# Table tennis robot: ball launcher with recycling net

**Who and why**
- City sports departments buy training aids for schools and youth clubs by tender. One pupil should be able to practise without a partner and without picking up balls.
- Volume: 4,000 a year.

**Play**
- Up to 150 balls a minute, leaving at 12 m/s or more.
- Reaches the full width of the far end line.
- Top, back and side spin, and the mixtures between them.
- Collects returns over the table's width, up to 400 mm above the top, and feeds them again. Holds 100 balls.
- The player starts, stops and sets it from their own end.

**Must fit**
- Balls of 40 to 40.6 mm, 2.7 g.
- Tables 2,740 x 1,525 mm, with tops 12 to 25 mm thick. It mounts at the end line. A frame rail may hang 80 mm below the playing surface, within 100 mm of the end.

**Storage and carrying**
- Goes into a cupboard space 400 wide, 350 deep and 900 mm high.
- 9 kg at most with all accessories: one teacher carries it.

**Power and safety**
- 15 V supply from a 230 V socket, 50 W at most.

**Duty**
- Indoor halls, sometimes damp. Two hours a day, 200 days a year, for five years.
- Withstands a 20 N pull on any part of the net's frame.
- Tenders score repair: wearing parts are changed on site with hand tools.

**Cost**
- Works cost under EUR 180, for a tender price near EUR 550.

**The maker**
- A mid-sized sports goods firm with an assembly hall, a sewing room and a metal shop for cutting, pressing, bending, welding and machining. Outside suppliers cast, extrude, mould plastics and rubber, work wood, coat, and build electronics.

The designer's answer:

## What the table end asks for

All heights are from the base's feet. Hung on a table, the playing surface lies at 205 and the barrel at 454. The sweep axis is 139 mm behind the table's end, so a far corner lies at atan(762 / 2,879) = 15° to each side.

The load cases are:
- **Hanging:** 7.1 kg, with its centre an estimated 130 mm behind the hinge: 70 N x 0.13 m = 9 N m.
- **Throwing:** at 60 balls a minute, 2,000 hours make 7 million balls, and each one kicks the wheel.
- **Handling:** 20 N at the tip of the net's frame.

## Choices that the limits settle

| Question | Taken | Turned down | Why |
|---|---|---|---|
| How to make spin | one wheel; the head is turned by hand | two driven wheels | a second 2 A motor lifts the drives from 3.25 to 5.25 A, or 79 W at 15 V |
| Where balls wait | trays below, lifted by a rotor | hopper over the head | returns land some 250 mm below the barrel, so somebody would have to refill it |
| Net frame | bows that plug into arms | one-piece arms | upright they reach 228 + 645 + 225 = 1,098 mm; the cupboard takes 900 |
| Trays | moulded ABS, 4 mm | 1 mm sheet steel | 0.3 m² weighs 1.3 kg in ABS and 2.4 kg in steel, which takes the total to 9.3 kg |
| Flat steel parts | laser cut | stamped | 4,000 a year doesn't need press tools, and the cost target leaves little for them |

Cost also favours the single wheel: one motor, and a detent instead of a spin drive.

## From net to single file

Each tray's rim rises 5.2° from its hinge and the floor adds 3.9°, so balls roll down 9° into a well. Four rows of 13 balls in each tray give about 104 in one layer.

In the well turns a rotor with three fingers. Its 28 mm drum keeps balls out in the race, and the curved fingers push with their tips only. The lane above is 44 mm wide, so balls of 40.6 pass but can't overtake. Each ball pushes the one above it.

The feed motor drives through 14:60, 14:60 and 14:70, or 92:1. The rotor then has 0.4 N m, which is 0.4 / 0.037 = 11 N at the balls' centres. Nine balls weigh 0.24 N, and pushing aside the spring that stops the stack from falling back takes about 2 N. At 57 rpm the feed gives up to 170 balls a minute. A microswitch counts them. A 1 A limit holds a jammed rotor to 1.2 N m.

## The pinch

The 50 mm wheel sits directly on a 14,000 rpm motor. Its rim runs at 37 m/s. A ball that rolls on the fixed side leaves at half that, 18 m/s at most. With slip I expect about 14.

Wheel and block stand 37.5 mm apart, so a 40 mm ball pushes the sprung block back by up to 2.5 of its 4 mm. The spring gives 11 N at rest and 20 N on a ball. A ball takes about 5/6 x 0.0027 x 14 x 37 = 1.2 J from the wheel. At 170 a minute that is 3.3 W, from a motor that gives 15 W.

## Aiming: sweep, tilt and spin

**Sweep** is driven, ±19°. Crossing all 38° between two balls at 150 a minute takes a peak of 190°/s and, with about 0.3 kg at 87 mm, 0.04 N m. A standard hobby servo gives 260°/s and 0.12 N m continuously. The guide turns on journals above and below, so the servo carries torque only. Sprung forks on its spline pinch two blades of the guide and take out the play.

**Tilt** is ±24°, held by a knob that squeezes a rubber washer. **Spin** has eight detents, 45° apart. A stop lets the head turn 345°, which includes all eight settings but keeps the motor's lead from winding up.

## Hanging on, folding up

A ribbed tongue lies on the table and two bent legs press up from below. About the table's end, 70 N x 153 / 151 mm gives 71 N, or 36 N a leg. The legs' runs pass 111 mm under the playing surface, clear of the rail.

For storage the bracket flips over first. The bows are drawn out of the arms and stood in the hub, and then the trays fold up. The folded trays set the height at 782 mm.

With 20 N at a bow's tip, the 12 x 2 tube sees at most 20 x 591 / 136 = 87 MPa at the mouth of its socket. The centre tube is weaker at its 5.2 mm pin hole: 20 x 572 / 58 = 197 MPa at most. S235 yields at 235.

## Materials and processes

| Pieces | Material | Process | What it asks of the shape |
|---|---|---|---|
| Panels, well, trays, hub, column, head, control box | ABS | injection moulding | draft, ribs in place of thick walls |
| Clear front of the column | PC | injection moulding | the core runs out of both open ends |
| Hinge block, table plate | PA6-GF30 | injection moulding | thin walls with ribs |
| Gears, rotor, guide, drive pin, discharge tube | acetal, PA6 | injection moulding | sunk gates on faces that run |
| Legs, net tubes | steel S235 | tube bending | one radius for each bent tube |
| Mounting bar, motor plate, box bracket | steel | laser cutting; the bracket also bent and spot welded | flat blanks |
| Tilt knob, wheel pin | brass | turning | one chucking each |
| Tyre, block pad, tips, caps | rubber | moulding | simple rings and pads |
| Nets, bindings, tabs | netting, tape | sewing | edges bound with tape |

Motors, servo, switch, display, sockets, adapter and fasteners are bought.

## Wires

The control box hooks onto the table's side. About 3.7 m of link cable reaches nearly to the player's corner. It has eight wires: two for each motor, 5 V, ground, servo pulse and ball switch. All leads of the launcher meet on one narrow board in the column's left compartment. A coiled lead crosses to the head.

## Building and mending

Gears go into the back channel first and are closed in by the cover that carries the feed motor. Elbow, guide, deck, servo and cap stack up from above. The head is closed as a unit, hung in the guide and plugged in before the clear cover goes on. The hub is closed round its tubes and screwed to the rear panel, and the two panels then trap the trays on their journals.

For service, two wing nuts free the whole launcher, which lifts out. Two plates stored under the well shut off the trays meanwhile; a 40.6 mm hole in each gauges balls.

## Check against the brief

- **Rate:** to be tested. 170 a minute needs a ball on every finger, 150 on 88% of them; if fewer come up, the stirring springs must change.
- **Ball speed:** to be tested; 14 m/s expected, or 13.5 when the adapter's lead loses most. The link cable's loss comes on top; its cores still need a size.
- **Width:** met, ±19° for 15°.
- **Spin:** met, eight settings. The detent holds an estimated 94 N mm against the head's own 55; to be tested.
- **Collecting:** to be tested. The bows' ends stand 1,515 mm apart and the trays' tips 1,395, so the side nets must turn in the outermost balls. The top net hangs about 480 mm above the table at its lowest. Balls would have to spread a front net with a mesh under 40.6 + 1.6 = 42.2 mm, and slow ones might hang there. Its mesh is 50 mm, which leaves 50 - 1.6 = 48.4 clear where it is pulled square. Beside the bows its nine rows hang slack in 386 mm, which leaves 386 / 9 - 1.6 = 41.3 in height until a ball opens them. Whether that is wide enough has to be tested with slow balls, and with fast ones, which may bounce off the rear net and out again.
- **100 balls:** to be tested; 104 counted in one layer.
- **Ball size:** met; the lane's tightest clear depth is 42 mm.
- **Table:** met for the rail and, as drawn, for tops of 12 to 25 mm. The fitted tips leave 25.2 mm under the tongue. Bent legs vary by more than the 0.2 mm to spare, so these tips need thinner soles. On a 12 mm top they would let the base lean back another 13.2 / 151, or 5°, and balls beside the column would no longer roll forward on their 6° slope. Three pairs of spare tips, with soles of 8, 12.5 and 17 mm in place of 4, leave 21.2, 16.8 and 12.4 mm; their soles must get thinner by as much as the fitted ones. A top between two sizes then has 4.4 mm of slack at most, or 1.7°.
- **Cupboard:** met for the robot's rigid parts, 335 x 275 x 782 mm. The bundled net, and the control box, leads and spare tips stowed with it, are to be tested.
- **Mass:** met, 8.2 kg.
- **Power:** 15 V met. The drives take 49 W at their limits; the total with the electronics is to be tested. The bridges' 3 A and the converter's 5 W make 50 W before losses, so the throw motor's 2 A limit has to come down; it runs on 1.3 A.
- **Control from the player's end:** met for all but spin and tilt, with the link cable laid along the table's edge. Those two are missed, being set by hand at the head: they need drives, unless the buyer, still to be asked, agrees to the walk. With a lead of 1.1 m on the adapter, most wall sockets would need an extension, and that would put a 230 V joint on a damp floor beside the pupil. So the adapter's 15 V lead is 5 m long, with two cores of 1 mm². These have 2 x 5 x 0.0175 = 0.175 ohm and lose 0.57 V, or 4%, with the drives at their 3.25 A. If the socket is further off still, the table has to stand nearer. The start and power keys stop both motors; there is no separate emergency stop. Whether one is needed stays open until the risks are assessed. A finger can reach the wheel some 23 mm inside the muzzle, which therefore needs a guard or more length.
- **20 N pull:** met in the tubes, missed in the hold on the table. Forward at the centre tube's tip, it turns the base about its hinge with 20 x 0.511 = 10.2 N m against the weight's 9, so a catch must lock the hinge block to the front panel. The plastic hub lets a bow's tip give an estimated 16 mm; to be tested.
- **Five years:** to be tested. The throw motor's brushes are the likely first wear. Bare steel coil springs might rust in damp halls, so all of them are wound from stainless wire. Its shear modulus is 70 GPa where steel has 81.5, and fewer coils make up for that. The block's spring needs (20 - 11) / 2.5 = 3.6 N/mm, which takes 70,000 / (8 x 9³ x 3.6) = 3.3 active coils in place of 3.9. The detent's also has a seventh fewer, and both keep their forces. The spring under the stack bends about 10% more easily; its 1.8 N still holds nine balls of 0.24 N.
- **Repair with hand tools:** met if glued and pressed parts are changed as units: the tyre with its wheel, the pad with its block, the throw motor with its plate and pin, the feed motor with its pinion and the gear cover. All of these are held by screws or lift out.
- **Cost:** not costed; parts, moulds and work have to be summed against the EUR 180. The single wheel, hand-set spin and laser-cut steel serve it.

Two more points remain. The hung base leans back an estimated 2.4°, and up to 1.7° more on a top between two sizes of tip. Most ribs meet their floors sharply, which keeps the moulds simple but raises local stress; those under load, as in the hub, need radii before the moulds are cut.

design.py (build123d, millimetres) builds the pieces and their assembly, and ends with product, the parts list, where each made piece names the folder of its shop programs. Its other words: bodies: what moves as one, the first standing still; joins: how the copies of a body hold; joints: a tree, each at 0 in the pose drawn; stops: copies that meet at the end of a range; couples: gears, screws, belts and cables; followers: pushed along until they touch; springs: their two ends; cables: drawn only; order: each copy with the way it comes from, and how far; show: about six seconds of the product at work; beside: lies by the product; slings: cloth or cord fast to two bodies; bends: pressed aside as the other moves; edge: stands at a table's edge; yearly: how many are made in a year; spec: the ratings, loads, sizes and flows of such a product; drives: what moves each axis; tools: tool points with their payload. Part 1 of 4:

FILE: design.py
"""Table tennis robot with a recycling net: base and trays, feed column, sweeping head, control box."""

import functools
import math

from build123d import *


DRAFT = 0.6
BALL_D = 40
PILOT = {2.2: 1.7, 2.9: 2.3, 4.2: 3.3}  # cored holes for ISO 7049 tapping screws
CLEAR = {2.2: 2.6, 2.9: 3.3, 4.2: 4.6}
BOSS = {2.2: 5, 2.9: 6.4, 4.2: 9}
DIMPLE, HUB_GATE, GEAR_GATES = 0.6, (0, 198), [(6.5, 0), (3.7, 0)]  # dimples take the stubs of gates on faces that touch or run

# Base: the front panel's face is y = 0
BASE_DEPTH, BASE_HEIGHT, BASE_WALL = 220, 207, 4
BASE_MID = BASE_DEPTH / 2
FOOT_X, TOP_X, ARCH_Z = 166, 158, 22
PANEL_RIM, BAND = 12, 10
RECESS_X, RECESS_Y, RECESS_Z = 46, 9, 88
WELL_Y, WELL_FLOOR, WELL_WALL = 18, 22, 3.8
WELL_SCREW = (77, 131)
PILASTER = 14.5
SHELF_FALL, CORNER_FALL = 9, (2.5, 6)  # the shelves fall to the middle; beside the column they fall less, and forward
STUD_X, STUD_Z, STUD_FLATS = 105, 209, 8
NUT_W, NUT_Y, STUD_Y = 15, 190.4, 193.4  # a thin nut, sunk under the mounting bar, clamps each stud to the wall: its room and seat, and the seat of the head
SOLE = (138, FOOT_X + 1.5, 2.6)  # the flange under each foot: from, to, high
RECESS_HOLE = (18, 133)
STRUT_X, STRUT_T, STRUT_Z = 54, 2.4, (ARCH_Z + 1, BASE_HEIGHT - 5)  # a rib under each ear of the front panel bears on the well when the robot hangs on the table
DAM_X, DAM_T, DAM_Z = 149, 3.4, 25

# Trays: x runs along the rim from the hinge, z is square to the rim
TRAY_X, TRAY_Z, TRAY_RISE, TRAY_FOLD = 108, 191, 5.2, 90
TRAY_ROOT, TRAY_TIP, TRAY_RIM = 46, 592, 12
TRAY_HALF, FLANGE_HALF = 97.3, 105
TRAY_DEEP = (-49, -12)  # underside at the root and at the tip
TAB_AT, END_TAB_AT, TAB_W, TAB_T = (88, 190, 292, 395, 508), (-60, 60), 22, 1.2  # the net's tabs: along the rear flange, and across the tip
TAB_LOW, TAB_TOP, FLANGE_T = -10, 24, 3
TAB_BAR, TAB_SLOT = 3.6, 2.2  # each tab goes round a bar of the flange, through a slot behind it
STRAP_AT, KEEPERS, KEEPER_W, KEEPER_LOW = 562, [(-1, 481), (1, 437)], 44, -19
SHUT_OFF = 3.5  # the lean of edges at which the halves of a mould shut on each other
TAIL_L, TAIL_LOW = 45, -10  # each ear runs on behind the hinge, to a stop on the panel

# Table bracket: measured from its hinge
HINGE_Y, HINGE_Z, HINGE_D = 6, 229, 5
BLOCK_X, BLOCK_FRONT, BLOCK_BACK, BLOCK_TOP, BLOCK_LOW = 45, -23, 3, 7, -55
LEG_X, LEG_Y, LEG_TOP, LEG_SCREW = 31, -12.5, -24, -49
LEG_D, LEG_WALL, LEG_R, LEG_SPLAY = 12.7, 2, 26, 18
LEG_DROP, LEG_RUN, LEG_RISE, LEG_BEND = 91, 107, 66, 80
TIP_D, TIP_MOUTH, TIP_DEEP, TIP_EDGE = 18.5, 15.5, 8, 1.5
TIP_SOLE = 4
SPARE_SOLES = (8, 12.5, 17)  # the fitted tips suit a table top of 25, these suit thinner ones down to 12
PLATE_SCREWS = [(s * 37, z) for s in (-1, 1) for z in (-5, -14)]

# Net frame
HUB_Y, TUBE_Y, HUB_BACK = BASE_DEPTH, 238, 254
ARM_X, ARM_Z, ARM_OPEN = 36, 228, 56
ARM_D, ARM_WALL, ARM_TAIL, ARM_LENGTH, ARM_SOCKET = 16, 1.8, 12, 337, 45
TUBE_D, TUBE_WALL, TUBE_R, TUBE_END, CAP_DEEP = 12, 2, 225, 30, 10
BOW_START, CENTRE_LOW, CENTRE_BEND = 645, 26, 515
BUTTON_AT, BUTTON_HOLE = 317, 4.2
STOP_D = 3  # a spring pin across each arm is the floor of its socket
STOW_X, STOW_Z = 15, 181  # drawn out of the arms, the bows stand in the hub at this height; they then reach 768, and the folded trays 780
SLEEVE, SLEEVE_SCREW = 73, 18  # degrees of the bend; the screw is so far from the sleeve's lower end
LABEL_DEEP = 0.4
HUB_SCREWS = [(s * x, z) for s in (-1, 1) for x, z in ((60, 198), (27, 187))]
HUB_TIES = {4.2: ((62.5, 229.5), HUB_Y + 4), 2.9: ((24.7, 260), HUB_Y + 7)}  # size: place and seat of the screws that tie the halves where the tubes leave them
HUB_SHELF, HUB_RIB = 210, 2.6
HUB_COLLAR = (15.6, 268, 273)  # round the centre tube: diameter, from, to
TAIL_SCREW = 140  # the height of the screw that holds the centre tube's tail on the rear panel
HUB_PINS = [(x, ARM_Z) for x in (-ARM_X, 0, ARM_X)]
TWINE, COARSE_TWINE, TAPE_W, TAPE_T = 1.3, 1.6, 25, 1.4

# Column: measured from the line of the ball stack, heights from the table
STACK_Y, WALL = 159, 2.4
RIM_Y, PLATE_Y, BACK_Y, PAN_Y, FLOOR_Y = 13, 23, 25.5, 35, 20.5
COVER_Y, GUIDE_Y, LANE = -25.5, -4, 22
COLUMN_TOP, NECK_Z, TOP_HALF, NECK_HALF = 410, 196, 35, 39.5
ROTOR_Z, DRUM_D, STIR_R = 91, 28, 8
FINGER, FINGER_W, FINGER_Y = [(6, -8), (24, -9, 12), (39, 2)], 7, (-3, -7)  # curved so that only its tip pushes the ball
PATH_R, PATH_SLANT, PATH_BEND, PATH_HALF = 37, 30, 60, 21.5  # the way of the balls' centres from the rotor to the lane
RACE_Y, STRIPPER_Y = -12, FINGER_Y[0] + 1
FEED_MOTOR = (-44, 149)
GEARS = [(0.6, 14, 60), (0.6, 14, 60), (1, 14, 70)]  # module, pinion, wheel of each stage
GEAR_Y = [(23.5, 25.7), (26.1, 29.3), (29.7, 34.5)]
GEAR_END = PAN_Y - 0.15
POST_Y, POST_L = 21.6, 16  # the gear posts end in blind holes of channel and cover
BAR_T, BAR_SCREWS = 3, [(-31, 203), (31, 203)]
SCOOP_SCREWS, SCOOP_GATE = [(-46, 42), (46, 42)], (0, 8)  # a flat pad under its keel takes the gate
GEAR_SCREWS = [(-65, 110), (50, 152)]
COVER_SCREWS = [(29, 365), (30.5, 262), (-66, 142), (66, 142)]
ELBOW_SCREWS, TAB_L = [(-28.5, 389), (28.5, 389)], 27
FLOOR_SCREWS, FLOOR_BOSS = [(-28, -0.8), (28, -0.8)], 16  # they tie the elbow's front to the lane walls
CHECK_SPRING = (17.8, 244)  # it leaves 36.3 of the lane free, so each ball bends it aside and is pushed onto the switch
SWITCH_AT, SWITCH_PITCH, SWITCH_Y = (-29.8, 237), 9.5, 3
LINK_BOARD_AT, LINK_BOARD, LINK_BOARD_Y, LINK_BOARD_PITCH = (-29.6, 290), (8.8, 84), 16, 77
LINK_PLUGS = {"servo": 29.5, "throw": 19.5, "socket": 0.5, "feed": -18, "switch": -27}  # along the link board
SOCKET_AT, SOCKET_Y, DIN_PITCH, DIN_DEEP = (-24, 345), 48, 22.2, 16  # DIN 45326 panel socket; its depth is over the tags
LEAD_NOTCH = (-34.2, RIM_Y + 2.5, 343)  # in the left rim, shut by the clear cover
SCOOP_HALF, SCOOP_ROWS = 57, [(FLOOR_Y, 30, 86), (-25, 33, 86), (-60, 46, 100), (-96, 74, 117), (-132, 114, 134)]  # y, floor, rim
SCOOP_HOLES = [(x, y) for y in (-72, -88, -104, -120) for x in (-32, -16, 0, 16, 32)]

# Elbow, sweep and cap
BARREL_Z, SWEEP_Y, SWEEP, SWEEP_RANGE = 454, -37, 10, 19
DECK_Z, DECK_T, CAP_TOP, SERVO_Z = 486, 2.5, 540.5, 498
CHIN_Y, CHIN_Z, ELBOW_HALF = -42.2, 426, 37.6
CAP_SCREWS = [(s * 42, y) for s in (-1, 1) for y in (-30, 14)]
SERVO_SCREWS = [(x, SWEEP_Y + 10 + y) for x in (-5, 5) for y in (-24, 24)]  # standard servo, 48 x 10
SERVO_FLANGE = 8
WIRE_WAY, PLUG_WAY = (-28.8, 11), (7.2, 12)  # windows in elbow and deck that pass the servo's plug
BLADE_X, BLADE_T, BLADE_TOP = (13, 20), 3.6, 41.5  # two blades rise from the guide through the deck, one at each side of the sweep axis
FORK_Z, FORK_HALF, FORK_GRIP = (36.4, 40.6), 5.3, 0.08  # the drive pin's forks are this much narrower than the blades, and spring: no play
SPLINE = (25, 5.9, 5.4)  # the standard servo spline: teeth, tip and root diameter

# Head: measured from the tilt axis, the muzzle toward -y
TILT_Y, TILT_RANGE, TILT_MARKS = -32, 24, 13
SPIN_STEP = 45  # eight spins round the full circle
SPIN_RANGE = (-195, 150)  # all eight lie between the stops; the longer way takes the lead up the left side, from which it comes
LUG_X, CHEEK_X, BARREL_D, BORE_D = 27, 29.2, 48, 43.4
SPIN_BORE = BARREL_D + 0.7  # the shells turn on the nylon tube, and leave it room to swell in damp air
LUG_END, WASHER_T = {-1: LUG_X, 1: LUG_X - 1}, 1.2  # a rubber washer lies on the right lug
BARREL_Y, FLANGE_Y, FLANGE_R = (-5, -36), (-23.1, -25.5), 27.5
STOP_T, STOP_RIB_R, STOP_LUG_R = 2, FLANGE_R + 0.6, FLANGE_R + 3.5  # a rib of the left shell meets a lug on the flange at both ends of the spin, so the lead can't be wound up
HEAD_BACK, HEAD_FRONT, HEAD_WALL, BULGE_X = -20, -86, 2.2, 48.5
WHEEL_Y, WHEEL_Z, WHEEL_R, RIM_R, WHEEL_W = -54, 43.5, 25, 21, 10
HEAD_SCREWS = [(-29.5, 63), (-77, 64), (-34, -31), (-77, -31)]
MOTOR_X, MOTOR_D, MOTOR_L, MOTOR_PITCH, MOTOR_SHAFT = -10, 27.7, 32.6, 16, 2.3  # 360-size can motor
MOUNT_PITCH = 42
GUSSET = [(1, 5), (1.6, 21)]  # on the throw motor's bosses: thickness and reach, at the plate and beyond the shell's wall
PAD_TOP, BLOCK_Z, BLOCK_H, BLOCK_TRAVEL, SEAT_Z = -19, -21.5, 9, 4, -37.9
LEDGE_Y, LEDGE_T, RAIL_END, SEAT_END = 12.8, 2, 8, 5  # rails and a seat reach past the seam, so the left shell alone holds block and spring
DETENT_Y, DETENT_R, DETENT_END = -30.7, 25.3, 33
DETENT_SEAT = 1.4  # the ball lies in the end coil of its spring, which ends this far from its centre
LEAF_T, LEAF_W, LEAF_BEND, LEAF_LEG, LEAF_TIP, LEAF_R, LEAF_SEAT, LEAF_ROUND = 0.2, 5, 15, 9, 26, 1.2, 22.3, 2
HOOK_R, HOOK_LEG = (BARREL_D / 2 - LEAF_SEAT) / 2, 5  # the leaf's tail is hooked round the tube's rear rim

# Control box: y runs along it from the lower end, z rises from its back
BOX_PART, BOX_TOP, BOX_PANEL, BOX_HOOD, BOX_WALL = 22, 38, 41.5, 43, 2.4
BOX_SCREWS = [(s * x, y) for s in (-1, 1) for x, y in ((46, 12), (48, 146))]
BOARD_Z, BOARD_T = 26, 1.6
BOARD_SCREWS = [(s * x, y) for s in (-1, 1) for x, y in ((17, 55), (17, 89), (24, 146))]
BOARD_PLUGS = {"supply": (44.5, 59), "link": (30, 28.5), "serial": (-25, 127)}  # under the control board
PLUG_H = {"supply": 16.5, "link": 9.8, "serial": 9.8}  # JST VH and XH, mated
KEY_Y, KEY_ROW, KEY_COLUMN, KEY_CORNER = 72, 33, 29, 34
ARROWS = [(0, KEY_Y + KEY_ROW, 0), (-KEY_COLUMN, KEY_Y, 90), (0, KEY_Y - KEY_ROW, 180), (KEY_COLUMN, KEY_Y, -90)]
OVALS = [(-KEY_CORNER, KEY_Y + KEY_ROW), (KEY_CORNER, KEY_Y + KEY_ROW), (-KEY_CORNER, KEY_Y - KEY_ROW)]
KEY_WEB, KEY_POST, BUZZER_AT = 0.5, 2.3, (-36, 88.5)  # the posts end 0.2 over the switches
DISPLAY_Y, LENS_T = 179, 1
PORT_Z, DSUB_AT, DSUB_PITCH, DIN_AT, JACK_AT = 6, (0, 54), 25, (4, 30), (-21, 30)  # none stands under a plug of the board
MOUNT_Y, MOUNT_H, KNOB_D, KNOB_H, KNOB_HOLE = 148, 8, 40, 46.5, 6.6
STRIP_T, STRIP_W, STRIP_R, STRIP_CORNER = 2.5, 45, 2.5, 4  # the bracket's steel strap; x runs from the knob, z from the arm's lower face
HOOK_X, HOOK_LOW, HOOK_LAP, HOOK_HOLE = (101, 197), -48, 22, (146, 5)
LIP_END, LIP_Z, SHELF_END, SHELF_Z = 135, 25, 167, -8
CLAMP_X, CLAMP_D, CLAMP_H, CLAMP_STUD, CLAMP_GAP = 179, 36, 5, 25, 19  # the gap is the table top's thickness, and is set from 12 to 25
CLINCH_HOLE, CLINCH_H = 8.7, 4  # self-clinching nut M6
BOX_AT, BOX_TURN, ADAPTER_AT = (-8, -369), -2, (307, -152)

sin = lambda a: math.sin(math.radians(a))
cos = lambda a: math.cos(math.radians(a))
tan = lambda a: math.tan(math.radians(a))
once = functools.cache
X, Y, Z = Vector(1, 0, 0), Vector(0, 1, 0), Vector(0, 0, 1)


# ---------------------------------------------------------------- sketches and features

def level(axis, at):
    """The sketch plane square to an axis. Its coordinates are the other two axes, in the order x, y, z."""
    return {"x": Plane.YZ.offset(at), "y": Plane.XZ.offset(-at), "z": Plane.XY.offset(at)}[axis]


def both(half):
    """A symmetric outline from its right half."""
    return list(half) + [(-c[0], *c[1:]) for c in reversed(half) if c[0]]


def rect(u0, u1, v0, v1, r=0):
    return [(u0, v0, r), (u1, v0, r), (u1, v1, r), (u0, v1, r)]


def six_sides(spot, flats):
    return [(spot[0] + flats / 2 / cos(30) * cos(a), spot[1] + flats / 2 / cos(30) * sin(a)) for a in range(0, 360, 60)]


def strip(path, width):
    """The outline of a wall along a path of (u, v) or (u, v, radius)."""
    points, sides = [Vector(c[0], c[1]) for c in path], ([], [])
    for k, (c, p) in enumerate(zip(path, points)):
        a = (p - points[k - 1] if k else points[1] - p).normalized()
        b = (points[k + 1] - p).normalized() if k + 1 < len(points) else a
        out = Vector(-(a + b).Y, (a + b).X) * (width / 2 / (1 + a.dot(b)))
        for side, s in zip(sides, (1, -1)):
            side.append(((p + out * s).X, (p + out * s).Y, c[2] - s * math.copysign(width / 2, a.cross(b).Z) if len(c) > 2 else 0))
    return sides[0] + sides[1][::-1]


def outline(corners, inset=0):
    """A closed line through corners (u, v) or (u, v, radius), set in by inset."""
    points = [Vector(c[0], c[1]) for c in corners]
    hand = math.copysign(1, sum(p.cross(q).Z for p, q in zip(points, points[1:] + points[:1])))
    turns = []
    for k, (c, p) in enumerate(zip(corners, points)):
        a, b = (p - points[k - 1]).normalized(), (points[(k + 1) % len(points)] - p).normalized()
        p = p + Vector(-(a + b).Y, (a + b).X) * (hand * inset / (1 + a.dot(b)))
        r = max(c[2] - inset * math.copysign(1, a.cross(b).Z * hand), 0.3) if len(c) > 2 and c[2] else 0
        half = math.radians(a.get_angle(b)) / 2
        turns.append((p - a * r * math.tan(half), p + (b - a).normalized() * r * (1 / math.cos(half) - 1), p + b * r * math.tan(half), r))
    edges = []
    for (start, mid, end, r), after in zip(turns, turns[1:] + turns[:1]):
        edges += ([Edge.make_three_point_arc(start, mid, end)] if r else []) + [Edge.make_line(end, after[0])]
    return Wire(edges)


def prism(axis, corners, a, b, inset=0, draft=DRAFT, edge=0, far=None):
    """An outline at a, extruded to b with draft, or lofted to the outline far. edge rounds the end at b."""
    end = level(axis, b)
    solid = Solid.make_loft([level(axis, a) * outline(corners, inset), end * outline(far or corners, inset + abs(b - a) * tan(draft) * (not far))], True)
    return solid.fillet(edge, solid.edges().filter_by(lambda e: all(abs(end.to_local_coords(e @ t).Z) < 1e-4 for t in (0, 0.5)))) if edge > 0 else solid


def rod(axis, spot, d, a, b, draft=0, far=None):
    """A cylinder from a to b; with draft, or another diameter at its far end, a cone."""
    start = level(axis, a).from_local_coords(spot)
    plane, far = Plane(start, z_dir=level(axis, b).from_local_coords(spot) - start), far or d - 2 * abs(b - a) * tan(draft)
    return Solid.make_cylinder(d / 2, abs(b - a), plane) if far == d else Solid.make_cone(d / 2, far / 2, abs(b - a), plane)


def brick(x0, x1, y0, y1, z0, z1):
    return Solid.make_box(abs(x1 - x0), abs(y1 - y0), abs(z1 - z0), Plane((min(x0, x1), min(y0, y1), min(z0, z1))))


def pad(*sizes, **more):
    add(prism(*sizes, **more))


def pocket(*sizes, **more):
    add(prism(*sizes, **more), mode=Mode.SUBTRACT)


def trim(*sizes, **more):
    add(prism(*sizes, **more), mode=Mode.INTERSECT)


def cut(*solids):
    add(list(solids), mode=Mode.SUBTRACT)


def bosses(axis, spots, d, a, b, draft=DRAFT, far=None):
    add([rod(axis, spot, d, a, b, draft, far) for spot in spots])


def holes(axis, spots, d, a, b, draft=0, far=None):
    cut(*[rod(axis, spot, d, a, b, draft, far) for spot in spots])


def pilots(axis, spots, size, mouth, end):
    """Cored holes for tapping screws of a size."""
    holes(axis, spots, PILOT[size] + 0.08, mouth, end, draft=0.52)


def ribs(axis, paths, width, a, b):
    add([prism(axis, strip(path, width), a, b) for path in paths])


def turned(profile, axis=Axis.Z, mode=Mode.ADD):
    """Revolves a profile of (radius, place along the axis)."""
    corners = [(0, t, r) if axis == Axis.Y else (0, r, t) for r, t in profile]
    revolve(Face(Wire.make_polygon(corners)), axis, mode=mode)


def pair(u, v):
    return [(-u, v), (u, v)]


def about(spot, pitch, angle=0):
    """Two holes, a pitch apart."""
    return [(spot[0] + s * pitch / 2 * cos(angle), spot[1] + s * pitch / 2 * sin(angle)) for s in (-1, 1)]


def aim(at, way, x=None):
    """Places a piece with its z along a direction."""
    return Location(Plane(at, x_dir=x, z_dir=way))


# ---------------------------------------------------------------- base

FEET = [(129, ARCH_Z, 12), (140, 0, 4), (FOOT_X, 0, 4), (TOP_X, BASE_HEIGHT, 4)]


def panel_fittings():
    """What both panels carry: soles, tray journals and stops, screw wells, and the slots for the dams."""
    for s in (-1, 1):
        pad("y", rect(s * SOLE[0], s * SOLE[1], 0, SOLE[2], 0.8), PANEL_RIM, -1.5)
        slot = [(s * (DAM_X - 3.2), 126), (s * (DAM_X - 3.2), DAM_Z - 1.1), (s * (DAM_X + 3.2), DAM_Z - 1.1), (s * (DAM_X + 3.2), 126)]
        ribs("y", [slot], 2.6, BASE_WALL, WELL_Y + 8)
        ribs("y", [[(s * 100, ARCH_Z + 1), (s * 100, 165)], [(s * 60, 70), (s * (DAM_X - 3.2), 70)]], 1.8, BASE_WALL, PANEL_RIM - 2)
    bosses("y", pair(*WELL_SCREW), 19, BASE_WALL, RECESS_Y)
    holes("y", pair(*WELL_SCREW), 14, 0, 6, draft=1)
    holes("y", pair(*WELL_SCREW), CLEAR[4.2], 6, RECESS_Y)
    bosses("y", pair(TRAY_X, TRAY_Z), 11, BASE_WALL, PANEL_RIM + 0.6)
    bosses("y", pair(TRAY_X, TRAY_Z), 8.4, PANEL_RIM + 0.6, WELL_Y)
    holes("y", pair(TRAY_X, TRAY_Z), 8.8, 0, 1.5)
    holes("y", pair(TRAY_X, TRAY_Z), CLEAR[4.2] + 0.3, 1.5, WELL_Y, draft=DRAFT)
    stop = [(*on_tray(x, z, TRAY_FOLD), r) for x, z, r in rect(1 - TAIL_L, 15 - TAIL_L, TAIL_LOW - 16, TAIL_LOW + 0.05, 3)]
    for s in (-1, 1):  # the tails of the folded trays bear on these
        side = [(s * x, z, r) for x, z, r in stop]
        pad("y", side, BASE_WALL, WELL_Y - 1)
        pocket("y", side, WELL_Y - 1, BASE_WALL, inset=2.4)


@once
def make_front_panel():
    ear_top = HINGE_Z + BLOCK_TOP
    edge = both(FEET + [(57, BASE_HEIGHT, 16), (55.5, ear_top, 4)])
    with BuildPart() as p:
        pad("y", edge, PANEL_RIM, 0, edge=1.5)
        backing = prism("y", rect(-RECESS_X - 3, RECESS_X + 3, RECESS_Z - 3, 250, 4), 0, PANEL_RIM)
        cut(prism("y", edge, PANEL_RIM, BASE_WALL, inset=3) - backing)
        pocket("y", rect(-RECESS_X, RECESS_X, RECESS_Z, 250, 1), 0, RECESS_Y)
        cut(prism("y", rect(-RECESS_X, RECESS_X, RECESS_Z, 250, 1), 0, PANEL_RIM) & brick(-50, 50, 0, 20, HINGE_Z - BLOCK_TOP, 250))
        panel_fittings()
        ribs("y", [[(s * STRUT_X, z) for z in STRUT_Z] for s in (-1, 1)], STRUT_T, BASE_WALL, WELL_Y)
        holes("y", pair(*RECESS_HOLE), 9, RECESS_Y, PANEL_RIM, draft=1)
        holes("x", [(HINGE_Y, HINGE_Z)], HINGE_D - 0.05, -60, 60)
    return p.part


@once
def make_rear_panel():
    edge = both(FEET)
    band = rect(-48, 48, ARCH_Z + 1.8, 166, 4)
    with BuildPart() as p:
        pad("y", edge, PANEL_RIM, 0, edge=1.5)
        pocket("y", edge, PANEL_RIM, BASE_WALL, inset=3)
        pad("y", band, 0, -BAND, draft=4, edge=1.5)
        pocket("y", band, BASE_WALL, BASE_WALL - BAND, inset=3, draft=4)
        panel_fittings()
        ribs("y", [[(x, 70), (x, BASE_HEIGHT - 2)] for x in (-52, 52)] + [pair(96, 175)], 2.2, BASE_WALL, PANEL_RIM - 0.5)  # they stiffen it behind the hub
        seat = BASE_DEPTH - TUBE_Y + TUBE_D / 2
        bosses("y", [(0, TAIL_SCREW)], BOSS[4.2] + 0.6, 2 - BAND, seat)
        bosses("y", [(0, TAIL_SCREW)], BOSS[4.2] + 0.6, 2 - BAND, 2)
        pilots("y", [(0, TAIL_SCREW)], 4.2, seat, 2)
        holes("y", HUB_SCREWS, CLEAR[4.2], 0, BASE_WALL)
        holes("y", [HUB_GATE], 6, 0, DIMPLE, draft=15)
    return p.part


def on_tray(x, z, fold=0):
    """Where a point of the right tray lies, open or folded by an angle: (x, z) in the product."""
    at = (Pos(TRAY_X, 0, TRAY_Z) * Rot(0, -TRAY_RISE - fold, 0) * Pos(x, 0, z)).position
    return at.X, at.Z


def over_shelves(lift):
    """All that lies over the underside of the well's shelves, raised by lift."""
    x0, z0 = on_tray(TRAY_ROOT, TRAY_DEEP[0] - 2)
    vee = lambda fall, drop: both([(x, z0 + lift - drop + (x - x0) * tan(fall)) for x in (0, 200)] + [(200, 230)])
    corners = prism("y", vee(CORNER_FALL[0], 0.3 - WELL_Y * tan(CORNER_FALL[1])), BASE_DEPTH, 0, far=vee(CORNER_FALL[0], 0.3 + (BASE_DEPTH - WELL_Y) * tan(CORNER_FALL[1])))
    return prism("y", vee(SHELF_FALL, 0), 0, BASE_DEPTH, draft=0) & corners


def well_room(corners, top, low, draft=1):
    """A part of the well's inside, between its two drafted long walls."""
    slab = prism("z", rect(-200, 200, WELL_Y + 2.5, BASE_DEPTH - WELL_Y - 2.5), 225, 0, draft=0.52)
    return prism("z", corners, top, low, draft=draft) & slab


def nut_room(x):
    """Open upward and forward, and wide enough for a box spanner."""
    return prism("z", rect(x - NUT_W / 2, x + NUT_W / 2, NUT_Y - 6, NUT_Y - 0.05, 0.8), STUD_Z - NUT_W / 2, STUD_Z + 14, draft=-0.52)


@once
def make_well():
    """Two shelves that lead from the trays to the pit for the launcher's scoop."""
    y0, y1 = WELL_Y, BASE_DEPTH - WELL_Y
    (x0, z0), (x1, z1) = on_tray(TRAY_ROOT, TRAY_DEEP[0] - 2), on_tray(TRAY_ROOT, TRAY_RIM - 2)
    pit = lambda t: both([(64 + t, 0), (64 + t, 112, 10), (82 + t, 130, 10), (82 + t, BASE_DEPTH)])
    with BuildPart() as p:
        add(prism("y", both([(x0, 100), (x0, z0), (x1, z1, 2)]), y0, y1, draft=0) & over_shelves(0))
        pad("y", both([(124, z1 - 5), (121, STUD_Z + 12, 3)]), y1 - PILASTER - 2, y1, draft=0)
        add(prism("z", pit(WELL_WALL), z0, WELL_FLOOR, draft=1) & brick(-100, 100, y0, y1, 0, 200))
        room = well_room(rect(-190, 190, 0, BASE_DEPTH), 225, 100) & over_shelves(WELL_WALL)
        pilasters = [prism("z", rect(s * 94, s * 122, y - PILASTER, y + PILASTER), 225, 130, inset=0.3, draft=-DRAFT) for s in (-1, 1) for y in (y0, y1)]
        pilasters += [prism("z", rect(s * 127.2, s * 128.6, y - 10, y + 10), 225, 130, draft=-DRAFT) for s in (-1, 1) for y in (y0, y1)]  # a dam in use stands between pilaster and rib
        cut(room - pilasters, well_room(pit(0), z0, WELL_FLOOR + WELL_WALL))
        for y, way, top in ((y0, 1, z1 - 3), (y1, -1, STUD_Z + 9)):
            for s in (-1, 1):
                pocket("y", rect(s * 97, s * 119, z0 - 12, top, 1), y, y + way * (PILASTER - 2.7))
            bosses("y", pair(TRAY_X, TRAY_Z), BOSS[4.2] + 0.3, y + way * (PILASTER - 2.5), y)
            pilots("y", pair(TRAY_X, TRAY_Z), 4.2, y, y + way * 12)
        for s in (-1, 1):
            add(prism("z", rect(s * 66, s * 86, y0 - 2, y0 + 3.4), WELL_SCREW[1] + 2.4, WELL_SCREW[1] - 7) & brick(-100, 100, y0, y1, 0, 200))
        for y, way in ((y0, 1), (y1, -1)):
            bosses("y", pair(*WELL_SCREW), BOSS[4.2], y, y - way * (WELL_Y - RECESS_Y))
            pilots("y", pair(*WELL_SCREW), 4.2, y - way * (WELL_Y - RECESS_Y), y + way * 1.8)
        for x, z in pair(STUD_X, STUD_Z):  # each stud's head lies in a hexagon socket, deeper than it is high
            pad("y", rect(x - NUT_W / 2 - 2.6, x + NUT_W / 2 + 2.6, z - NUT_W / 2 - 2.6, z + 10, 1), y1 - PILASTER + 2, STUD_Y)
            pad("y", six_sides((x, z), STUD_FLATS + 5), STUD_Y, STUD_Y + 5)
            ribs("y", [[(math.copysign(96, x), z), (x, z)]], 3, STUD_Y, STUD_Y + 5)
            pocket("y", six_sides((x, z), STUD_FLATS + 0.05), STUD_Y, STUD_Y + 5, draft=-DRAFT)
            cut(nut_room(x))
        holes("y", pair(STUD_X, STUD_Z), 5.2, NUT_Y - 1, STUD_Y + 1)
        for s in (-1, 1):
            cut(brick(s * (DAM_X - 2), s * (DAM_X + 2), y0 + 4.5, y1 - 4.5, z0 - 3, z0 + 6))  # the stored dams are pushed up and drawn out through these
    return p.part


@once
def make_dam():
    """Set into the well, it shuts a tray off while the launcher is out. The hole gauges balls."""
    half, high = BASE_MID - WELL_Y - 5, 121
    with BuildPart() as p:
        pad("x", [(-half, 0, 1), (half, 0, 1), (half, high, 4), (-half, high, 4)], -DAM_T / 2, DAM_T / 2)
        holes("x", [(half - 36, high - 44)], BALL_D + 0.6, -DAM_T / 2, DAM_T / 2, draft=-DRAFT)
    return p.part


TRAY_SIDE = [(-TAIL_L, TRAY_RIM), ((TRAY_RIM - TAIL_LOW) * tan(SHUT_OFF) - TAIL_L, TAIL_LOW, 2), (-20, TAIL_LOW, 40), (TRAY_ROOT, -19), (TRAY_ROOT + 0.5, -70), (TRAY_TIP + 5, -70), (TRAY_TIP + 5, TRAY_RIM)]


def tray_skin(t):
    """The trough, set in by t: upright sides, a chamfer, and a floor that rises to the tip."""
    slope = (TRAY_DEEP[1] - TRAY_DEEP[0]) / (TRAY_TIP - TRAY_ROOT)
    floor = lambda x: TRAY_DEEP[0] + slope * (x - TRAY_ROOT)
    section = lambda x, rise: both([(70, floor(x), 8), (112, floor(x) + 42 * rise, 0), (112, 40)])
    with BuildPart() as p:
        pad("z", rect(-80, TRAY_TIP - 7, -TRAY_HALF, TRAY_HALF, 22), TRAY_RIM, -65, inset=t, draft=1.5)
        trim("x", section(-55, 1.23), -55, TRAY_TIP, inset=t, far=section(TRAY_TIP, 0.35))
        trim("y", [(-65, -70), (TRAY_TIP - 75, -70), (TRAY_TIP + 8, TRAY_RIM + 2), (TRAY_TIP + 8, 30), (-65, 30)], -120, 120, inset=t, draft=0)
    return p.part


def tab_places(s):
    """On the upper edge of the right (s = 1) or left tray's flange, with y pointing outward."""
    return [Pos(s * x, FLANGE_HALF, TRAY_RIM) for x in TAB_AT] + [Pos(s * TRAY_TIP, y, TRAY_RIM) * Rot(0, 0, -90 * s) for y in END_TAB_AT]


def keeper_window(s, x):
    return prism("z", rect(x - 8, x + 8, s * (TRAY_HALF + 0.9), s * (FLANGE_HALF + 1.5)), TRAY_RIM, KEEPER_LOW + 9, draft=SHUT_OFF)


@once
def make_right_tray():
    flange_low = TRAY_RIM - FLANGE_T
    with BuildPart() as p:
        add(tray_skin(0))
        pad("z", [(TRAY_ROOT + 12, -FLANGE_HALF, 2), (TRAY_TIP, -FLANGE_HALF, 26), (TRAY_TIP, FLANGE_HALF, 26), (TRAY_ROOT + 12, FLANGE_HALF, 2)], TRAY_RIM, flange_low)
        for s, x in KEEPERS:  # for the carrying strap: a plate with a window, between two ribs
            ribs("z", [[(x + u, s * (TRAY_HALF - 3)), (x + u, s * (FLANGE_HALF - 0.5))] for u in (-KEEPER_W / 2, KEEPER_W / 2)], 3.4, flange_low, KEEPER_LOW - 1)
            pad("z", rect(x - KEEPER_W / 2, x + KEEPER_W / 2, s * (TRAY_HALF + 2.1), s * (FLANGE_HALF - 2)), flange_low, KEEPER_LOW)
            cut(keeper_window(s, x))
        cut(tray_skin(BASE_WALL))
        trim("y", TRAY_SIDE, -120, 120, draft=0)
        holes("y", [(0, 0)], 8.8, -120, 120)
        cut(*[prism("z", rect(x - 7, x + 7, -FLANGE_HALF + 2.2, -TRAY_HALF - 1.6, 1.5), flange_low, TRAY_RIM, draft=0) for x in range(110, 420, 75)])
        slot = prism("z", rect(-TAB_W / 2 - 0.15, TAB_W / 2 + 0.15, -TAB_BAR - TAB_SLOT, -TAB_BAR), 0, -FLANGE_T, draft=0)
        cut(*[place * slot for place in tab_places(1)])
        holes("z", [(STRAP_AT, 0)], 4.5, -20, 0)
    return p.part


@once
def make_left_tray():
    with BuildPart() as p:
        add(make_right_tray().mirror(Plane.YZ))
    return p.part


# ---------------------------------------------------------------- table bracket

@once
def make_hinge_block():
    """Hangs on the front panel's ears and carries the legs. Its stem bears on the panel."""
    body = rect(-BLOCK_X, BLOCK_X, BLOCK_LOW, BLOCK_TOP, 1.5)
    stem = both([(16, BLOCK_LOW + 3), (16, -99, 2), (7, -99, 1), (7, -137, 3)])
    with BuildPart() as p:
        pad("y", body, BLOCK_TOP, BLOCK_FRONT, edge=1.2)
        pad("y", stem, BLOCK_BACK, -10, edge=1.2)
        rows = (BLOCK_LOW + 2.6, LEG_TOP - 10.2), (LEG_TOP - 7.8, LEG_TOP), (LEG_TOP + 2.4, BLOCK_TOP - 3)
        for x0, x1 in ((3 - BLOCK_X, -16.2), (-13.8, 13.8), (16.2, BLOCK_X - 3)):  # nine cells between ribs; their floors are rounded where no leg passes
            for z0, z1 in rows:
                pocket("y", rect(x0, x1, z0, z1, 1.8), BLOCK_TOP, BLOCK_FRONT + 3, edge=0 if z0 < LEG_TOP and x0 * x1 > 0 else 1.2)
        pocket("y", rect(-13, 13, -96, BLOCK_LOW, 2), BLOCK_BACK, -7, edge=1.4)
        pocket("y", rect(-4, 4, -134, -99, 2), -10, -0.2, edge=1.4)
        bosses("y", PLATE_SCREWS, BOSS[2.9], BLOCK_FRONT + 3, BLOCK_FRONT + 12)
        pilots("y", PLATE_SCREWS, 2.9, BLOCK_FRONT, BLOCK_FRONT + 12)
        add([brick(-50, 50, -30, BLOCK_BACK, -150, 0) + brick(-50, 50, -30, 0, 0, 10) + rod("x", (0, 0), 2 * BLOCK_TOP - 0.4, -50, 50)], mode=Mode.INTERSECT)
        holes("z", pair(LEG_X, LEG_Y), LEG_D + 0.4, BLOCK_LOW - 1, LEG_TOP + 0.2)
        for s in (-1, 1):  # the legs' screws swing in these windows
            pocket("y", rect(s * (LEG_X - 0.5), s * (LEG_X + 9.5), LEG_SCREW - 2.9, LEG_SCREW + 3.2), BLOCK_FRONT + 3.1, BLOCK_FRONT, draft=0)
        holes("x", [(0, 0)], HINGE_D + 0.2, -50, 50)
    return p.part


@once
def make_table_plate():
    """The ribbed tongue that lies on the table top."""
    face, low = BLOCK_FRONT - 3, LEG_TOP
    with BuildPart() as p:
        pad("y", rect(-46, 46, low, low + 4), face + 1, face - 80)
        add([prism("y", rect(x - 1.4, x + 1.4, low + 2, 0), face + 1, face - 66 + abs(x) * 0.9, far=rect(x - 0.7, x + 0.7, low + 2, low + 5)) for x in range(-26, 27, 13)])
        trim("z", both([(44, face + 2), (42, face - 28, 30), (0, face - 88, 20)]), low - 1, 2, draft=0)
        pad("y", rect(-44, 44, low, 1, 1.5), BLOCK_FRONT, face)
        holes("y", PLATE_SCREWS, CLEAR[2.9], BLOCK_FRONT, face)
        holes("y", [(0, LEG_TOP / 2)], 6, BLOCK_FRONT, BLOCK_FRONT - DIMPLE, draft=15)
    return p.part


def bent(steps):
    """The centre line of a bent tube that starts at the origin along -z and bends toward -y: lengths and (angle, radius)."""
    at, heading, edges = Vector(0, 0, 0), 0, []
    for step in steps:
        way = Vector(0, -sin(heading), -cos(heading))
        if isinstance(step, tuple):
            heading += step[0]
            end = at + (way + Vector(0, -sin(heading), -cos(heading))) * step[1] * tan(step[0] / 2)
            edges.append(Edge.make_tangent_arc(at, way, end))
        else:
            edges.append(Edge.make_line(at, end := at + way * step))
        at = end
    return Wire(edges)


def tip(steps):
    """The far end of a bent tube, z pointing out of it."""
    line = bent(steps)
    return aim(line @ 1, line % 1, X)


def on_bend(run, angle):
    """A place on a net tube, so many degrees into the bend that follows a straight run. y points out of the bend."""
    return Pos(0, TUBE_R * (cos(angle) - 1), -run - TUBE_R * sin(angle)) * Rot(-angle, 0, 0)


def tube(steps, d, wall):
    with BuildSketch() as ring:
        Circle(d / 2)
        Circle(d / 2 - wall, mode=Mode.SUBTRACT)
    sweep(ring.sketch, bent(steps))


LEG_PATH = [LEG_DROP, (90, LEG_R), LEG_RUN, (LEG_BEND, LEG_R), LEG_RISE]
BOW_PATH = [BOW_START - ARM_LENGTH + ARM_SOCKET, (90, TUBE_R), TUBE_END]
CENTRE_PATH = [CENTRE_BEND - CENTRE_LOW, (90, TUBE_R), TUBE_END]
SLEEVE_FROM = 90 - SLEEVE
SLEEVE_SEAT = SLEEVE_FROM + SLEEVE_SCREW
STOP_AT = ARM_LENGTH - ARM_SOCKET - STOP_D / 2


@once
def make_leg():
    with BuildPart() as p:
        tube(LEG_PATH, LEG_D, LEG_WALL)
        holes("y", [(0, LEG_SCREW - LEG_TOP)], PILOT[2.9], 0, -10)
    return p.part


def leg_tip(sole):
    """A flared rubber tip, pushed onto the leg's end, which is z = 0."""
    bore = LEG_D - 0.2
    with BuildPart() as p:
        bosses("z", [(0, 0)], TIP_MOUTH, -TIP_DEEP, sole - TIP_EDGE, far=TIP_D)
        bosses("z", [(0, 0)], TIP_D, sole - TIP_EDGE, sole, draft=0)
        fillet(p.edges().group_by(Axis.Z)[-1], TIP_EDGE - 0.1)
        holes("z", [(0, 0)], bore, -TIP_DEEP, 0)
        holes("z", [(0, 0)], bore + 0.8, -TIP_DEEP, 1 - TIP_DEEP, far=bore)
    return p.part


make_leg_tip, make_low_tip = once(lambda: leg_tip(TIP_SOLE)), once(lambda: leg_tip(SPARE_SOLES[0]))
make_middle_tip, make_high_tip = once(lambda: leg_tip(SPARE_SOLES[1])), once(lambda: leg_tip(SPARE_SOLES[2]))


@once
def make_tube_cap():
    bore = TUBE_D - 0.2
    with BuildPart() as p:
        bosses("z", [(0, 0)], bore + 5.5, -CAP_DEEP, 4, draft=1)
        fillet(p.edges().group_by(Axis.Z)[-1], 3)
        holes("z", [(0, 0)], bore, -CAP_DEEP, 0)
    return p.part


# ---------------------------------------------------------------- net frame

HUB_EDGE = [(0, 169, 150), (70, 188, 8), (73, 252, 8), (0, 277, 120), (-73, 252, 8), (-70, 188, 8)]


def by_arm(s, swing, along, below):
    """A place in the hub, so far along an arm that has swung out by an angle, and so far to its outer side."""
    return s * (ARM_X + along * sin(swing) + below * cos(swing)), ARM_Z + along * cos(swing) - below * sin(swing)


def hub_half(face, wall):
    """One half of the hub, from the plane of the tubes to its face. Screws above and below the pivots close the two into a ribbed box."""
    way, r, near, far = math.copysign(1, face - TUBE_Y), ARM_D / 2, 10, 70
    floor, bed, centre_bed = face - way * wall, TUBE_Y + way * (r + 0.2), TUBE_Y + way * (TUBE_D / 2 + 0.2)
    inside = prism("y", HUB_EDGE, TUBE_Y, face, inset=1, draft=1.5)
    webs = lambda paths, top: add([prism("y", strip(path, HUB_RIB), floor, top) & inside for path in paths])
    pad("y", HUB_EDGE, TUBE_Y, face, draft=1.5, edge=3 if way > 0 else 1)
    pocket("y", HUB_EDGE, TUBE_Y, floor, inset=wall, draft=1.5, edge=wall / 2)
    add(rod("z", (0, TUBE_Y), *HUB_COLLAR) & prism("y", rect(-10, 10, ARM_Z, HUB_COLLAR[2] - 0.5), TUBE_Y, face, draft=1.5))
    webs([pair(80, HUB_SHELF)], TUBE_Y)  # the stored bows pass through this
    webs([[(x, 160), (x, STOW_Z)] for x, _ in pair(STOW_X, 0)], TUBE_Y)  # and stand on these
    webs([[(0, 160), (0, 280)]], centre_bed)  # a bed for the centre tube
    for s in (-1, 1):  # ribs behind both stops of an arm, and a bed for it from its tail to the rim
        webs([[by_arm(s, swing, t, side * (r + 1.1)) for t in (14, far)] for swing, side in ((0, -1), (ARM_OPEN, 1))], TUBE_Y)
        webs([[by_arm(s, 0, t, -r - 1.1) for t in (HUB_SHELF - ARM_Z, 16)], [by_arm(s, ARM_OPEN, t, 0) for t in (-32, far)]], bed)
        (x, z), (top_x, top_z) = HUB_TIES[4.2][0], HUB_TIES[2.9][0]
        webs([[(s * x, z), (s * 80, z)], [(s * top_x, top_z), (s * top_x, 280)]], TUBE_Y)
    webs([[(x, 160), (x, HUB_SHELF)] for x, _ in HUB_SCREWS], TUBE_Y)
    bosses("y", HUB_SCREWS, BOSS[4.2] + 0.8, floor, TUBE_Y)
    for size, (spot, seat) in HUB_TIES.items():
        bosses("y", pair(*spot), BOSS[size] + 0.4, floor, TUBE_Y)
        if way < 0:
            add([rod("y", at, 2 * size + 5.8, floor, seat + 2.4, DRAFT) & inside for at in pair(*spot)])
    for s in (-1, 1):  # slots in which the arms swing from upright to open; their ends are round, and bed the tube
        slot = prism("y", [by_arm(s, 0, near, -r), by_arm(s, ARM_OPEN, near, r), by_arm(s, ARM_OPEN, far, r), by_arm(s, 0, far, -r)], TUBE_Y, bed, draft=0)
        cut(slot.fillet(r, slot.edges().filter_by_position(Axis.Y, bed - 0.01, bed + 0.01).filter_by(lambda e: abs(e.length - far + near) < 0.01)))
    bosses("y", HUB_PINS[::2], 10.5, floor, bed)
    bosses("y", HUB_PINS[1:2], 10.5, floor, centre_bed)
    holes("y", HUB_PINS, 5.05, TUBE_Y, TUBE_Y + way * 14.1)
    holes("z", [(0, TUBE_Y)], TUBE_D + 0.3, 160, 280)
    holes("z", pair(STOW_X, TUBE_Y), TUBE_D + 0.6, STOW_Z, 280)


@once
def make_hub():
    with BuildPart() as p:
        hub_half(HUB_Y, 3)
        holes("y", HUB_SCREWS, CLEAR[4.2] + 0.3, TUBE_Y, HUB_Y, draft=0.52)
        for size, (spot, seat) in HUB_TIES.items():  # their heads are sunk, so the net cannot catch on them
            holes("y", pair(*spot), 2 * size + 0.5, HUB_Y, seat, draft=DRAFT)
            holes("y", pair(*spot), CLEAR[size] + 0.2, TUBE_Y, seat, draft=0.52)
    return p.part


@once
def make_hub_cover():
    floor = HUB_BACK - 3
    with BuildPart() as p:
        hub_half(HUB_BACK, 3)
        pilots("y", HUB_SCREWS, 4.2, TUBE_Y, floor)
        for size, (spot, _) in HUB_TIES.items():
            pilots("y", pair(*spot), size, TUBE_Y, floor)
        for x, _ in pair(STOW_X, 0):  # a keyway in which the button of a stored bow stays, so that the bow draws out again
            ribs("y", [[(x + u, 244), (x + u, 268)] for u in (-3.6, 3.6)], 2, floor, TUBE_Y + TUBE_D / 2 + 0.5)
            pocket("y", rect(x - 2.6, x + 2.6, HUB_SHELF - 10, 280), TUBE_Y, TUBE_Y + ARM_D / 2 + 1.8)
        pocket("y", HUB_EDGE, HUB_BACK, HUB_BACK - LABEL_DEEP, inset=6, draft=15)
    return p.part


@once
def make_net_arm():
    with BuildPart() as p:
        tube([ARM_TAIL + ARM_LENGTH], ARM_D, ARM_WALL)
        holes("y", [(0, -ARM_TAIL)], 5.2, -10, 10)
        holes("y", [(0, -ARM_TAIL - BUTTON_AT)], BUTTON_HOLE, 0, 10)
        holes("x", [(0, -ARM_TAIL - STOP_AT)], STOP_D, -10, 10)
    return p.part

@once
def make_net_bow():
    with BuildPart() as p:
        tube(BOW_PATH, TUBE_D, TUBE_WALL)
        holes("y", [(0, ARM_LENGTH - ARM_SOCKET - BUTTON_AT)], BUTTON_HOLE, 0, 10)
        cut(on_bend(BOW_PATH[0], SLEEVE_SEAT) * rod("y", (0, 0), PILOT[2.9], 0, 10))
    return p.part


@once
def make_centre_tube():
    with BuildPart() as p:
        tube(CENTRE_PATH, TUBE_D, TUBE_WALL)
        holes("y", [(0, CENTRE_LOW - z) for z in (ARM_Z, TAIL_SCREW)], 5.2, -10, 10)
        cut(on_bend(CENTRE_PATH[0], SLEEVE_SEAT) * rod("y", (0, 0), PILOT[2.9], 0, 10))
    return p.part


# ---------------------------------------------------------------- column and feed

COLUMN_EDGE = both([(58, 28, 25), (76, 118, 30), (76, 160, 9), (NECK_HALF, NECK_Z, 10), (TOP_HALF, COLUMN_TOP)])
CENTRES = [m * (a + b) / 2 for m, a, b in GEARS]
ROTOR_AT = (0, ROTOR_Z)
POST_B = (CENTRES[2] * cos(140), ROTOR_Z + CENTRES[2] * sin(140))


def bearing(a, b):
    return math.degrees(math.atan2(b[1] - a[1], b[0] - a[0]))


TOWARD_A = bearing(POST_B, FEED_MOTOR) - math.degrees(math.acos(math.dist(POST_B, FEED_MOTOR) / 2 / CENTRES[1]))
POST_A = (POST_B[0] + CENTRES[1] * cos(TOWARD_A), POST_B[1] + CENTRES[1] * sin(TOWARD_A))
FEED_SCREWS = about(FEED_MOTOR, MOTOR_PITCH, bearing(FEED_MOTOR, POST_A) + 90)
SWITCH_SCREWS = about(SWITCH_AT, SWITCH_PITCH, 90)
LINK_BOARD_SCREWS = about(LINK_BOARD_AT, LINK_BOARD_PITCH, 90)
SOCKET_SCREWS = about(SOCKET_AT, DIN_PITCH, 90)
LANE_LOW = 190
KEEL_NOTCH = rect(-20.5, 20.5, 20, SCOOP_ROWS[0][1] + 3)


def open_top(corners):
    return [(c[0], COLUMN_TOP + 10) if c[1] == COLUMN_TOP else c for c in corners]


def boss_cores(s):
    """What is cored from above at one side of the column's top: the room behind the boss for an elbow screw, and its pilot hole."""
    x, y = FLOOR_SCREWS[s > 0]
    return [prism("z", rect(s * (LANE + 1.9), x + s * 3.6, y + 3.2, PLATE_Y + 0.3), COLUMN_TOP, COLUMN_TOP - FLOOR_BOSS - 0.2),
            rod("z", (x, y), PILOT[2.9] + 0.08, COLUMN_TOP, COLUMN_TOP - FLOOR_BOSS + 2, 0.52)]


def lead_notch():
    x, y, z = LEAD_NOTCH
    return prism("x", rect(RIM_Y - 3, y + 2.5, z - 2.5, z + 2.5, 2.4), x + 1, x - 4, draft=0)


def gate_groove(post, r, face, way):
    """A ring in which the stub of a gear's gate runs free"""
    cut(rod("y", post, 2 * r + 2.8, face, face + way * DIMPLE, 15) - rod("y", post, 2 * r - 2.8, face, face + way * DIMPLE, -15))


@once
def make_back_channel():
    """Carries all of the column: the ribbed ball lane, a wiring compartment at each side, and the gear pan."""
    pan = [(-60, 165, 12), (0, 165, 14), (43, 106, 25), (43, 49, 30), (-43, 49, 30), (-58, 108, 25)]
    lane = LANE + 1.2
    with BuildPart() as p:
        pad("y", open_top(COLUMN_EDGE), RIM_Y, BACK_Y, draft=1, edge=1.5)
        pocket("y", open_top(COLUMN_EDGE), RIM_Y, PLATE_Y, inset=2, draft=1)
        pad("y", pan, BACK_Y, PAN_Y + 2.5, draft=1, edge=3)
        pocket("y", pan, PLATE_Y, PAN_Y, inset=2.3, draft=1)
        ribs("y", [[(x, LANE_LOW), (x, COLUMN_TOP + 5)] for x in (-lane, lane)], 2.4, PLATE_Y, GUIDE_Y)
        ribs("y", [[(0, LANE_LOW), (0, COLUMN_TOP + 5)]] + [[(-lane, z), (lane, z)] for z in (206, 256, 306, 356, 402)], 1.6, PLATE_Y, FLOOR_Y)
        for s, (x, y) in zip((-1, 1), FLOOR_SCREWS):
            pad("y", rect(s * lane, x + s * 3.3, COLUMN_TOP - FLOOR_BOSS, COLUMN_TOP + 5), y + 3.6, GUIDE_Y)
            cut(*boss_cores(s))
        cut(brick(-50, 50, -10, 30, COLUMN_TOP, COLUMN_TOP + 20))
        pocket("y", KEEL_NOTCH, RIM_Y, FLOOR_Y + 0.3, draft=SHUT_OFF)  # the scoop's keel passes the rim
        pocket("y", rect(-lane - 3, -lane + 3, SWITCH_AT[1] - 12, SWITCH_AT[1] + 16), GUIDE_Y, SWITCH_Y + 1, draft=1)
        pocket("y", rect(lane - 3, lane + 3, CHECK_SPRING[1] - 7, CHECK_SPRING[1] + 7), GUIDE_Y, FLOOR_Y, draft=1)
        bosses("y", [CHECK_SPRING], 8, PLATE_Y, FLOOR_Y)
        bosses("y", [CHECK_SPRING], 5, FLOOR_Y, FLOOR_Y - 4, draft=0)
        holes("y", [CHECK_SPRING], 2.2, BACK_Y, FLOOR_Y - 2)
        for spots, size, top in ((SWITCH_SCREWS, 2.2, SWITCH_Y), (LINK_BOARD_SCREWS, 2.2, LINK_BOARD_Y)):
            bosses("y", spots, BOSS[size] + 0.3, PLATE_Y, top)
            pilots("y", spots, size, top, min(top + 9, PLATE_Y + 0.5))
        bosses("y", BAR_SCREWS + ELBOW_SCREWS, 6, PLATE_Y, RIM_Y + 3)
        pilots("y", BAR_SCREWS + ELBOW_SCREWS, 2.9, BACK_Y, RIM_Y + 3)
        bosses("y", SCOOP_SCREWS + GEAR_SCREWS, BOSS[2.9], BACK_Y, BACK_Y + 8)
        pilots("y", SCOOP_SCREWS + GEAR_SCREWS, 2.9, PLATE_Y, BACK_Y + 8)
        holes("y", COVER_SCREWS, CLEAR[2.9], PLATE_Y, BACK_Y)
        bosses("y", [SOCKET_AT], 20.6, BACK_Y, SOCKET_Y)
        bosses("y", SOCKET_SCREWS, 5.6, BACK_Y, SOCKET_Y)
        holes("y", [SOCKET_AT], 16.4, SOCKET_Y, BACK_Y, draft=DRAFT)
        pilots("y", SOCKET_SCREWS, 2.2, SOCKET_Y, SOCKET_Y - 14)
        cut(rod("y", SOCKET_AT, 15.8, BACK_Y, PLATE_Y) & brick(-40, -lane - 1.4, 0, 30, 0, COLUMN_TOP))  # passes the plug on the socket's wires
        cut(lead_notch())
        bosses("y", [ROTOR_AT], 8.7, PAN_Y, PAN_Y - 6)  # the main gear's post
        holes("y", [ROTOR_AT], 4.6, PAN_Y + 2.5, PAN_Y - 4, draft=DRAFT)
        bosses("y", [POST_A], 6.6, PAN_Y, GEAR_Y[2][0])
        bosses("y", [POST_A, POST_B], 7, PAN_Y + 2.5, POST_Y + POST_L + 1)
        holes("y", [POST_A, POST_B], 2.95, GEAR_Y[2][0], POST_Y + POST_L)
        gate_groove(POST_B, GEAR_GATES[1][0], PAN_Y, 1)
    return p.part


def beside_path(off):
    """A line to the right of the balls' way: round the rotor, slanted to the middle, and up into the lane."""
    r = PATH_R + off
    turn = ROTOR_Z + r * tan(PATH_SLANT / 2)
    return [(r, SCOOP_ROWS[0][2] + 1), (r, turn, r), (off, turn + PATH_R / tan(PATH_SLANT), PATH_BEND - off), (off, LANE_LOW - 0.4)]


@once
def make_gear_cover():
    """Closes the gear pan and carries the feed motor. Its walls lead the balls in single file from the rotor into the lane.
    The left one starts at the drum, behind the fingers, and so lifts every ball out of its pocket."""
    off = PATH_HALF + WALL / 2
    race, root = PATH_R + off, (Rot(0, 0, PATH_SLANT) * Pos(PATH_R - off, 7)).position
    with BuildPart() as p:
        pad("y", COLUMN_EDGE, PLATE_Y, FLOOR_Y, inset=2.6)
        cut(brick(-60, 60, 0, 30, LANE_LOW - 0.3, 450))
        ribs("y", [beside_path(off)], WALL, FLOOR_Y, RACE_Y)
        ribs("y", [[(root.X, ROTOR_Z + root.Y)] + beside_path(-off)[2:]], WALL, FLOOR_Y, STRIPPER_Y)
        ribs("y", [[(1.5 - race, SCOOP_ROWS[0][2] + 1), (1.5 - race, 108, 30), (-44, 128)]], WALL, FLOOR_Y, GUIDE_Y)
        holes("y", [ROTOR_AT], 14.3, FLOOR_Y, PLATE_Y)
        holes("y", [FEED_MOTOR], 8.2, FLOOR_Y, PLATE_Y)
        holes("y", FEED_SCREWS, 2.8, FLOOR_Y, PLATE_Y)
        holes("y", [POST_A, POST_B], 3.1, POST_Y - 0.2, PLATE_Y)
        gate_groove(POST_A, GEAR_GATES[0][0], PLATE_Y, -1)
        holes("y", SCOOP_SCREWS + GEAR_SCREWS + COVER_SCREWS[2:], CLEAR[2.9], FLOOR_Y, PLATE_Y)
    return p.part


def scoop_section(y, floor, rim, lean):
    half = SCOOP_HALF
    inner, outer = [(-half, y, rim), (0, y, floor), (half, y, rim)], [(half + WALL + lean, y, rim), (0, y, floor - WALL - lean / 2), (-half - WALL - lean, y, rim)]
    return Wire([Edge.make_three_point_arc(*inner), Edge.make_line(inner[2], outer[0]), Edge.make_three_point_arc(*outer), Edge.make_line(outer[2], inner[0])])


@once
def make_scoop():
    """A trough round the rotor that rises forward into a perforated shovel."""
    sections = [scoop_section(*row, lean) for row, lean in zip(SCOOP_ROWS, (0, 0, 0.4, 1, 1.6))]
    with BuildPart() as p:
        for x, z in SCOOP_SCREWS:
            tab = prism("z", rect(x - 6.5, x + 6.5, FLOOR_Y - 3, FLOOR_Y + 3), 80, z - 5) & brick(-60, 60, 0, FLOOR_Y, 0, 90)
            add(tab - rod("y", (0, SCOOP_ROWS[0][1] + SCOOP_HALF), 2 * SCOOP_HALF + 2, 0, 30))
        loft([Face(s) for s in sections[:2]], ruled=True)
        loft([Face(s) for s in sections[1:]])
        bosses("z", [SCOOP_GATE], 7, SCOOP_ROWS[0][1] - 1, SCOOP_ROWS[0][1] - WALL, draft=30)
        holes("y", SCOOP_SCREWS, CLEAR[2.9], FLOOR_Y, FLOOR_Y - 4)
        holes("z", SCOOP_HOLES, 3.5, 30, 140)
    return p.part


COVER_ROWS = [(COLUMN_TOP, TOP_HALF, COVER_Y, 25), (NECK_Z, NECK_HALF, COVER_Y, 25), (160, 76, COVER_Y, 14), (118, 76, COVER_Y, 14), (92, 71, COVER_Y, 14)]  # z, half width, front, corner
COVER_MOUTH = [(58, 80), (58, 92), (8, 156, 8), (-8, 156, 8), (-25, 134, 8), (-90, 134), (-90, 80)]


def cover_skin(t):
    rows = [(z, half - t * (1.3 if z in (NECK_Z, 160) else 1), front + t, r - t) for z, half, front, r in COVER_ROWS]
    corners = lambda half, front, r: both([(half, RIM_Y), (half - (RIM_Y - front) * tan(1), front, r)])
    return Solid.make_loft([level("z", z) * outline(corners(*row)) for z, *row in rows], True)
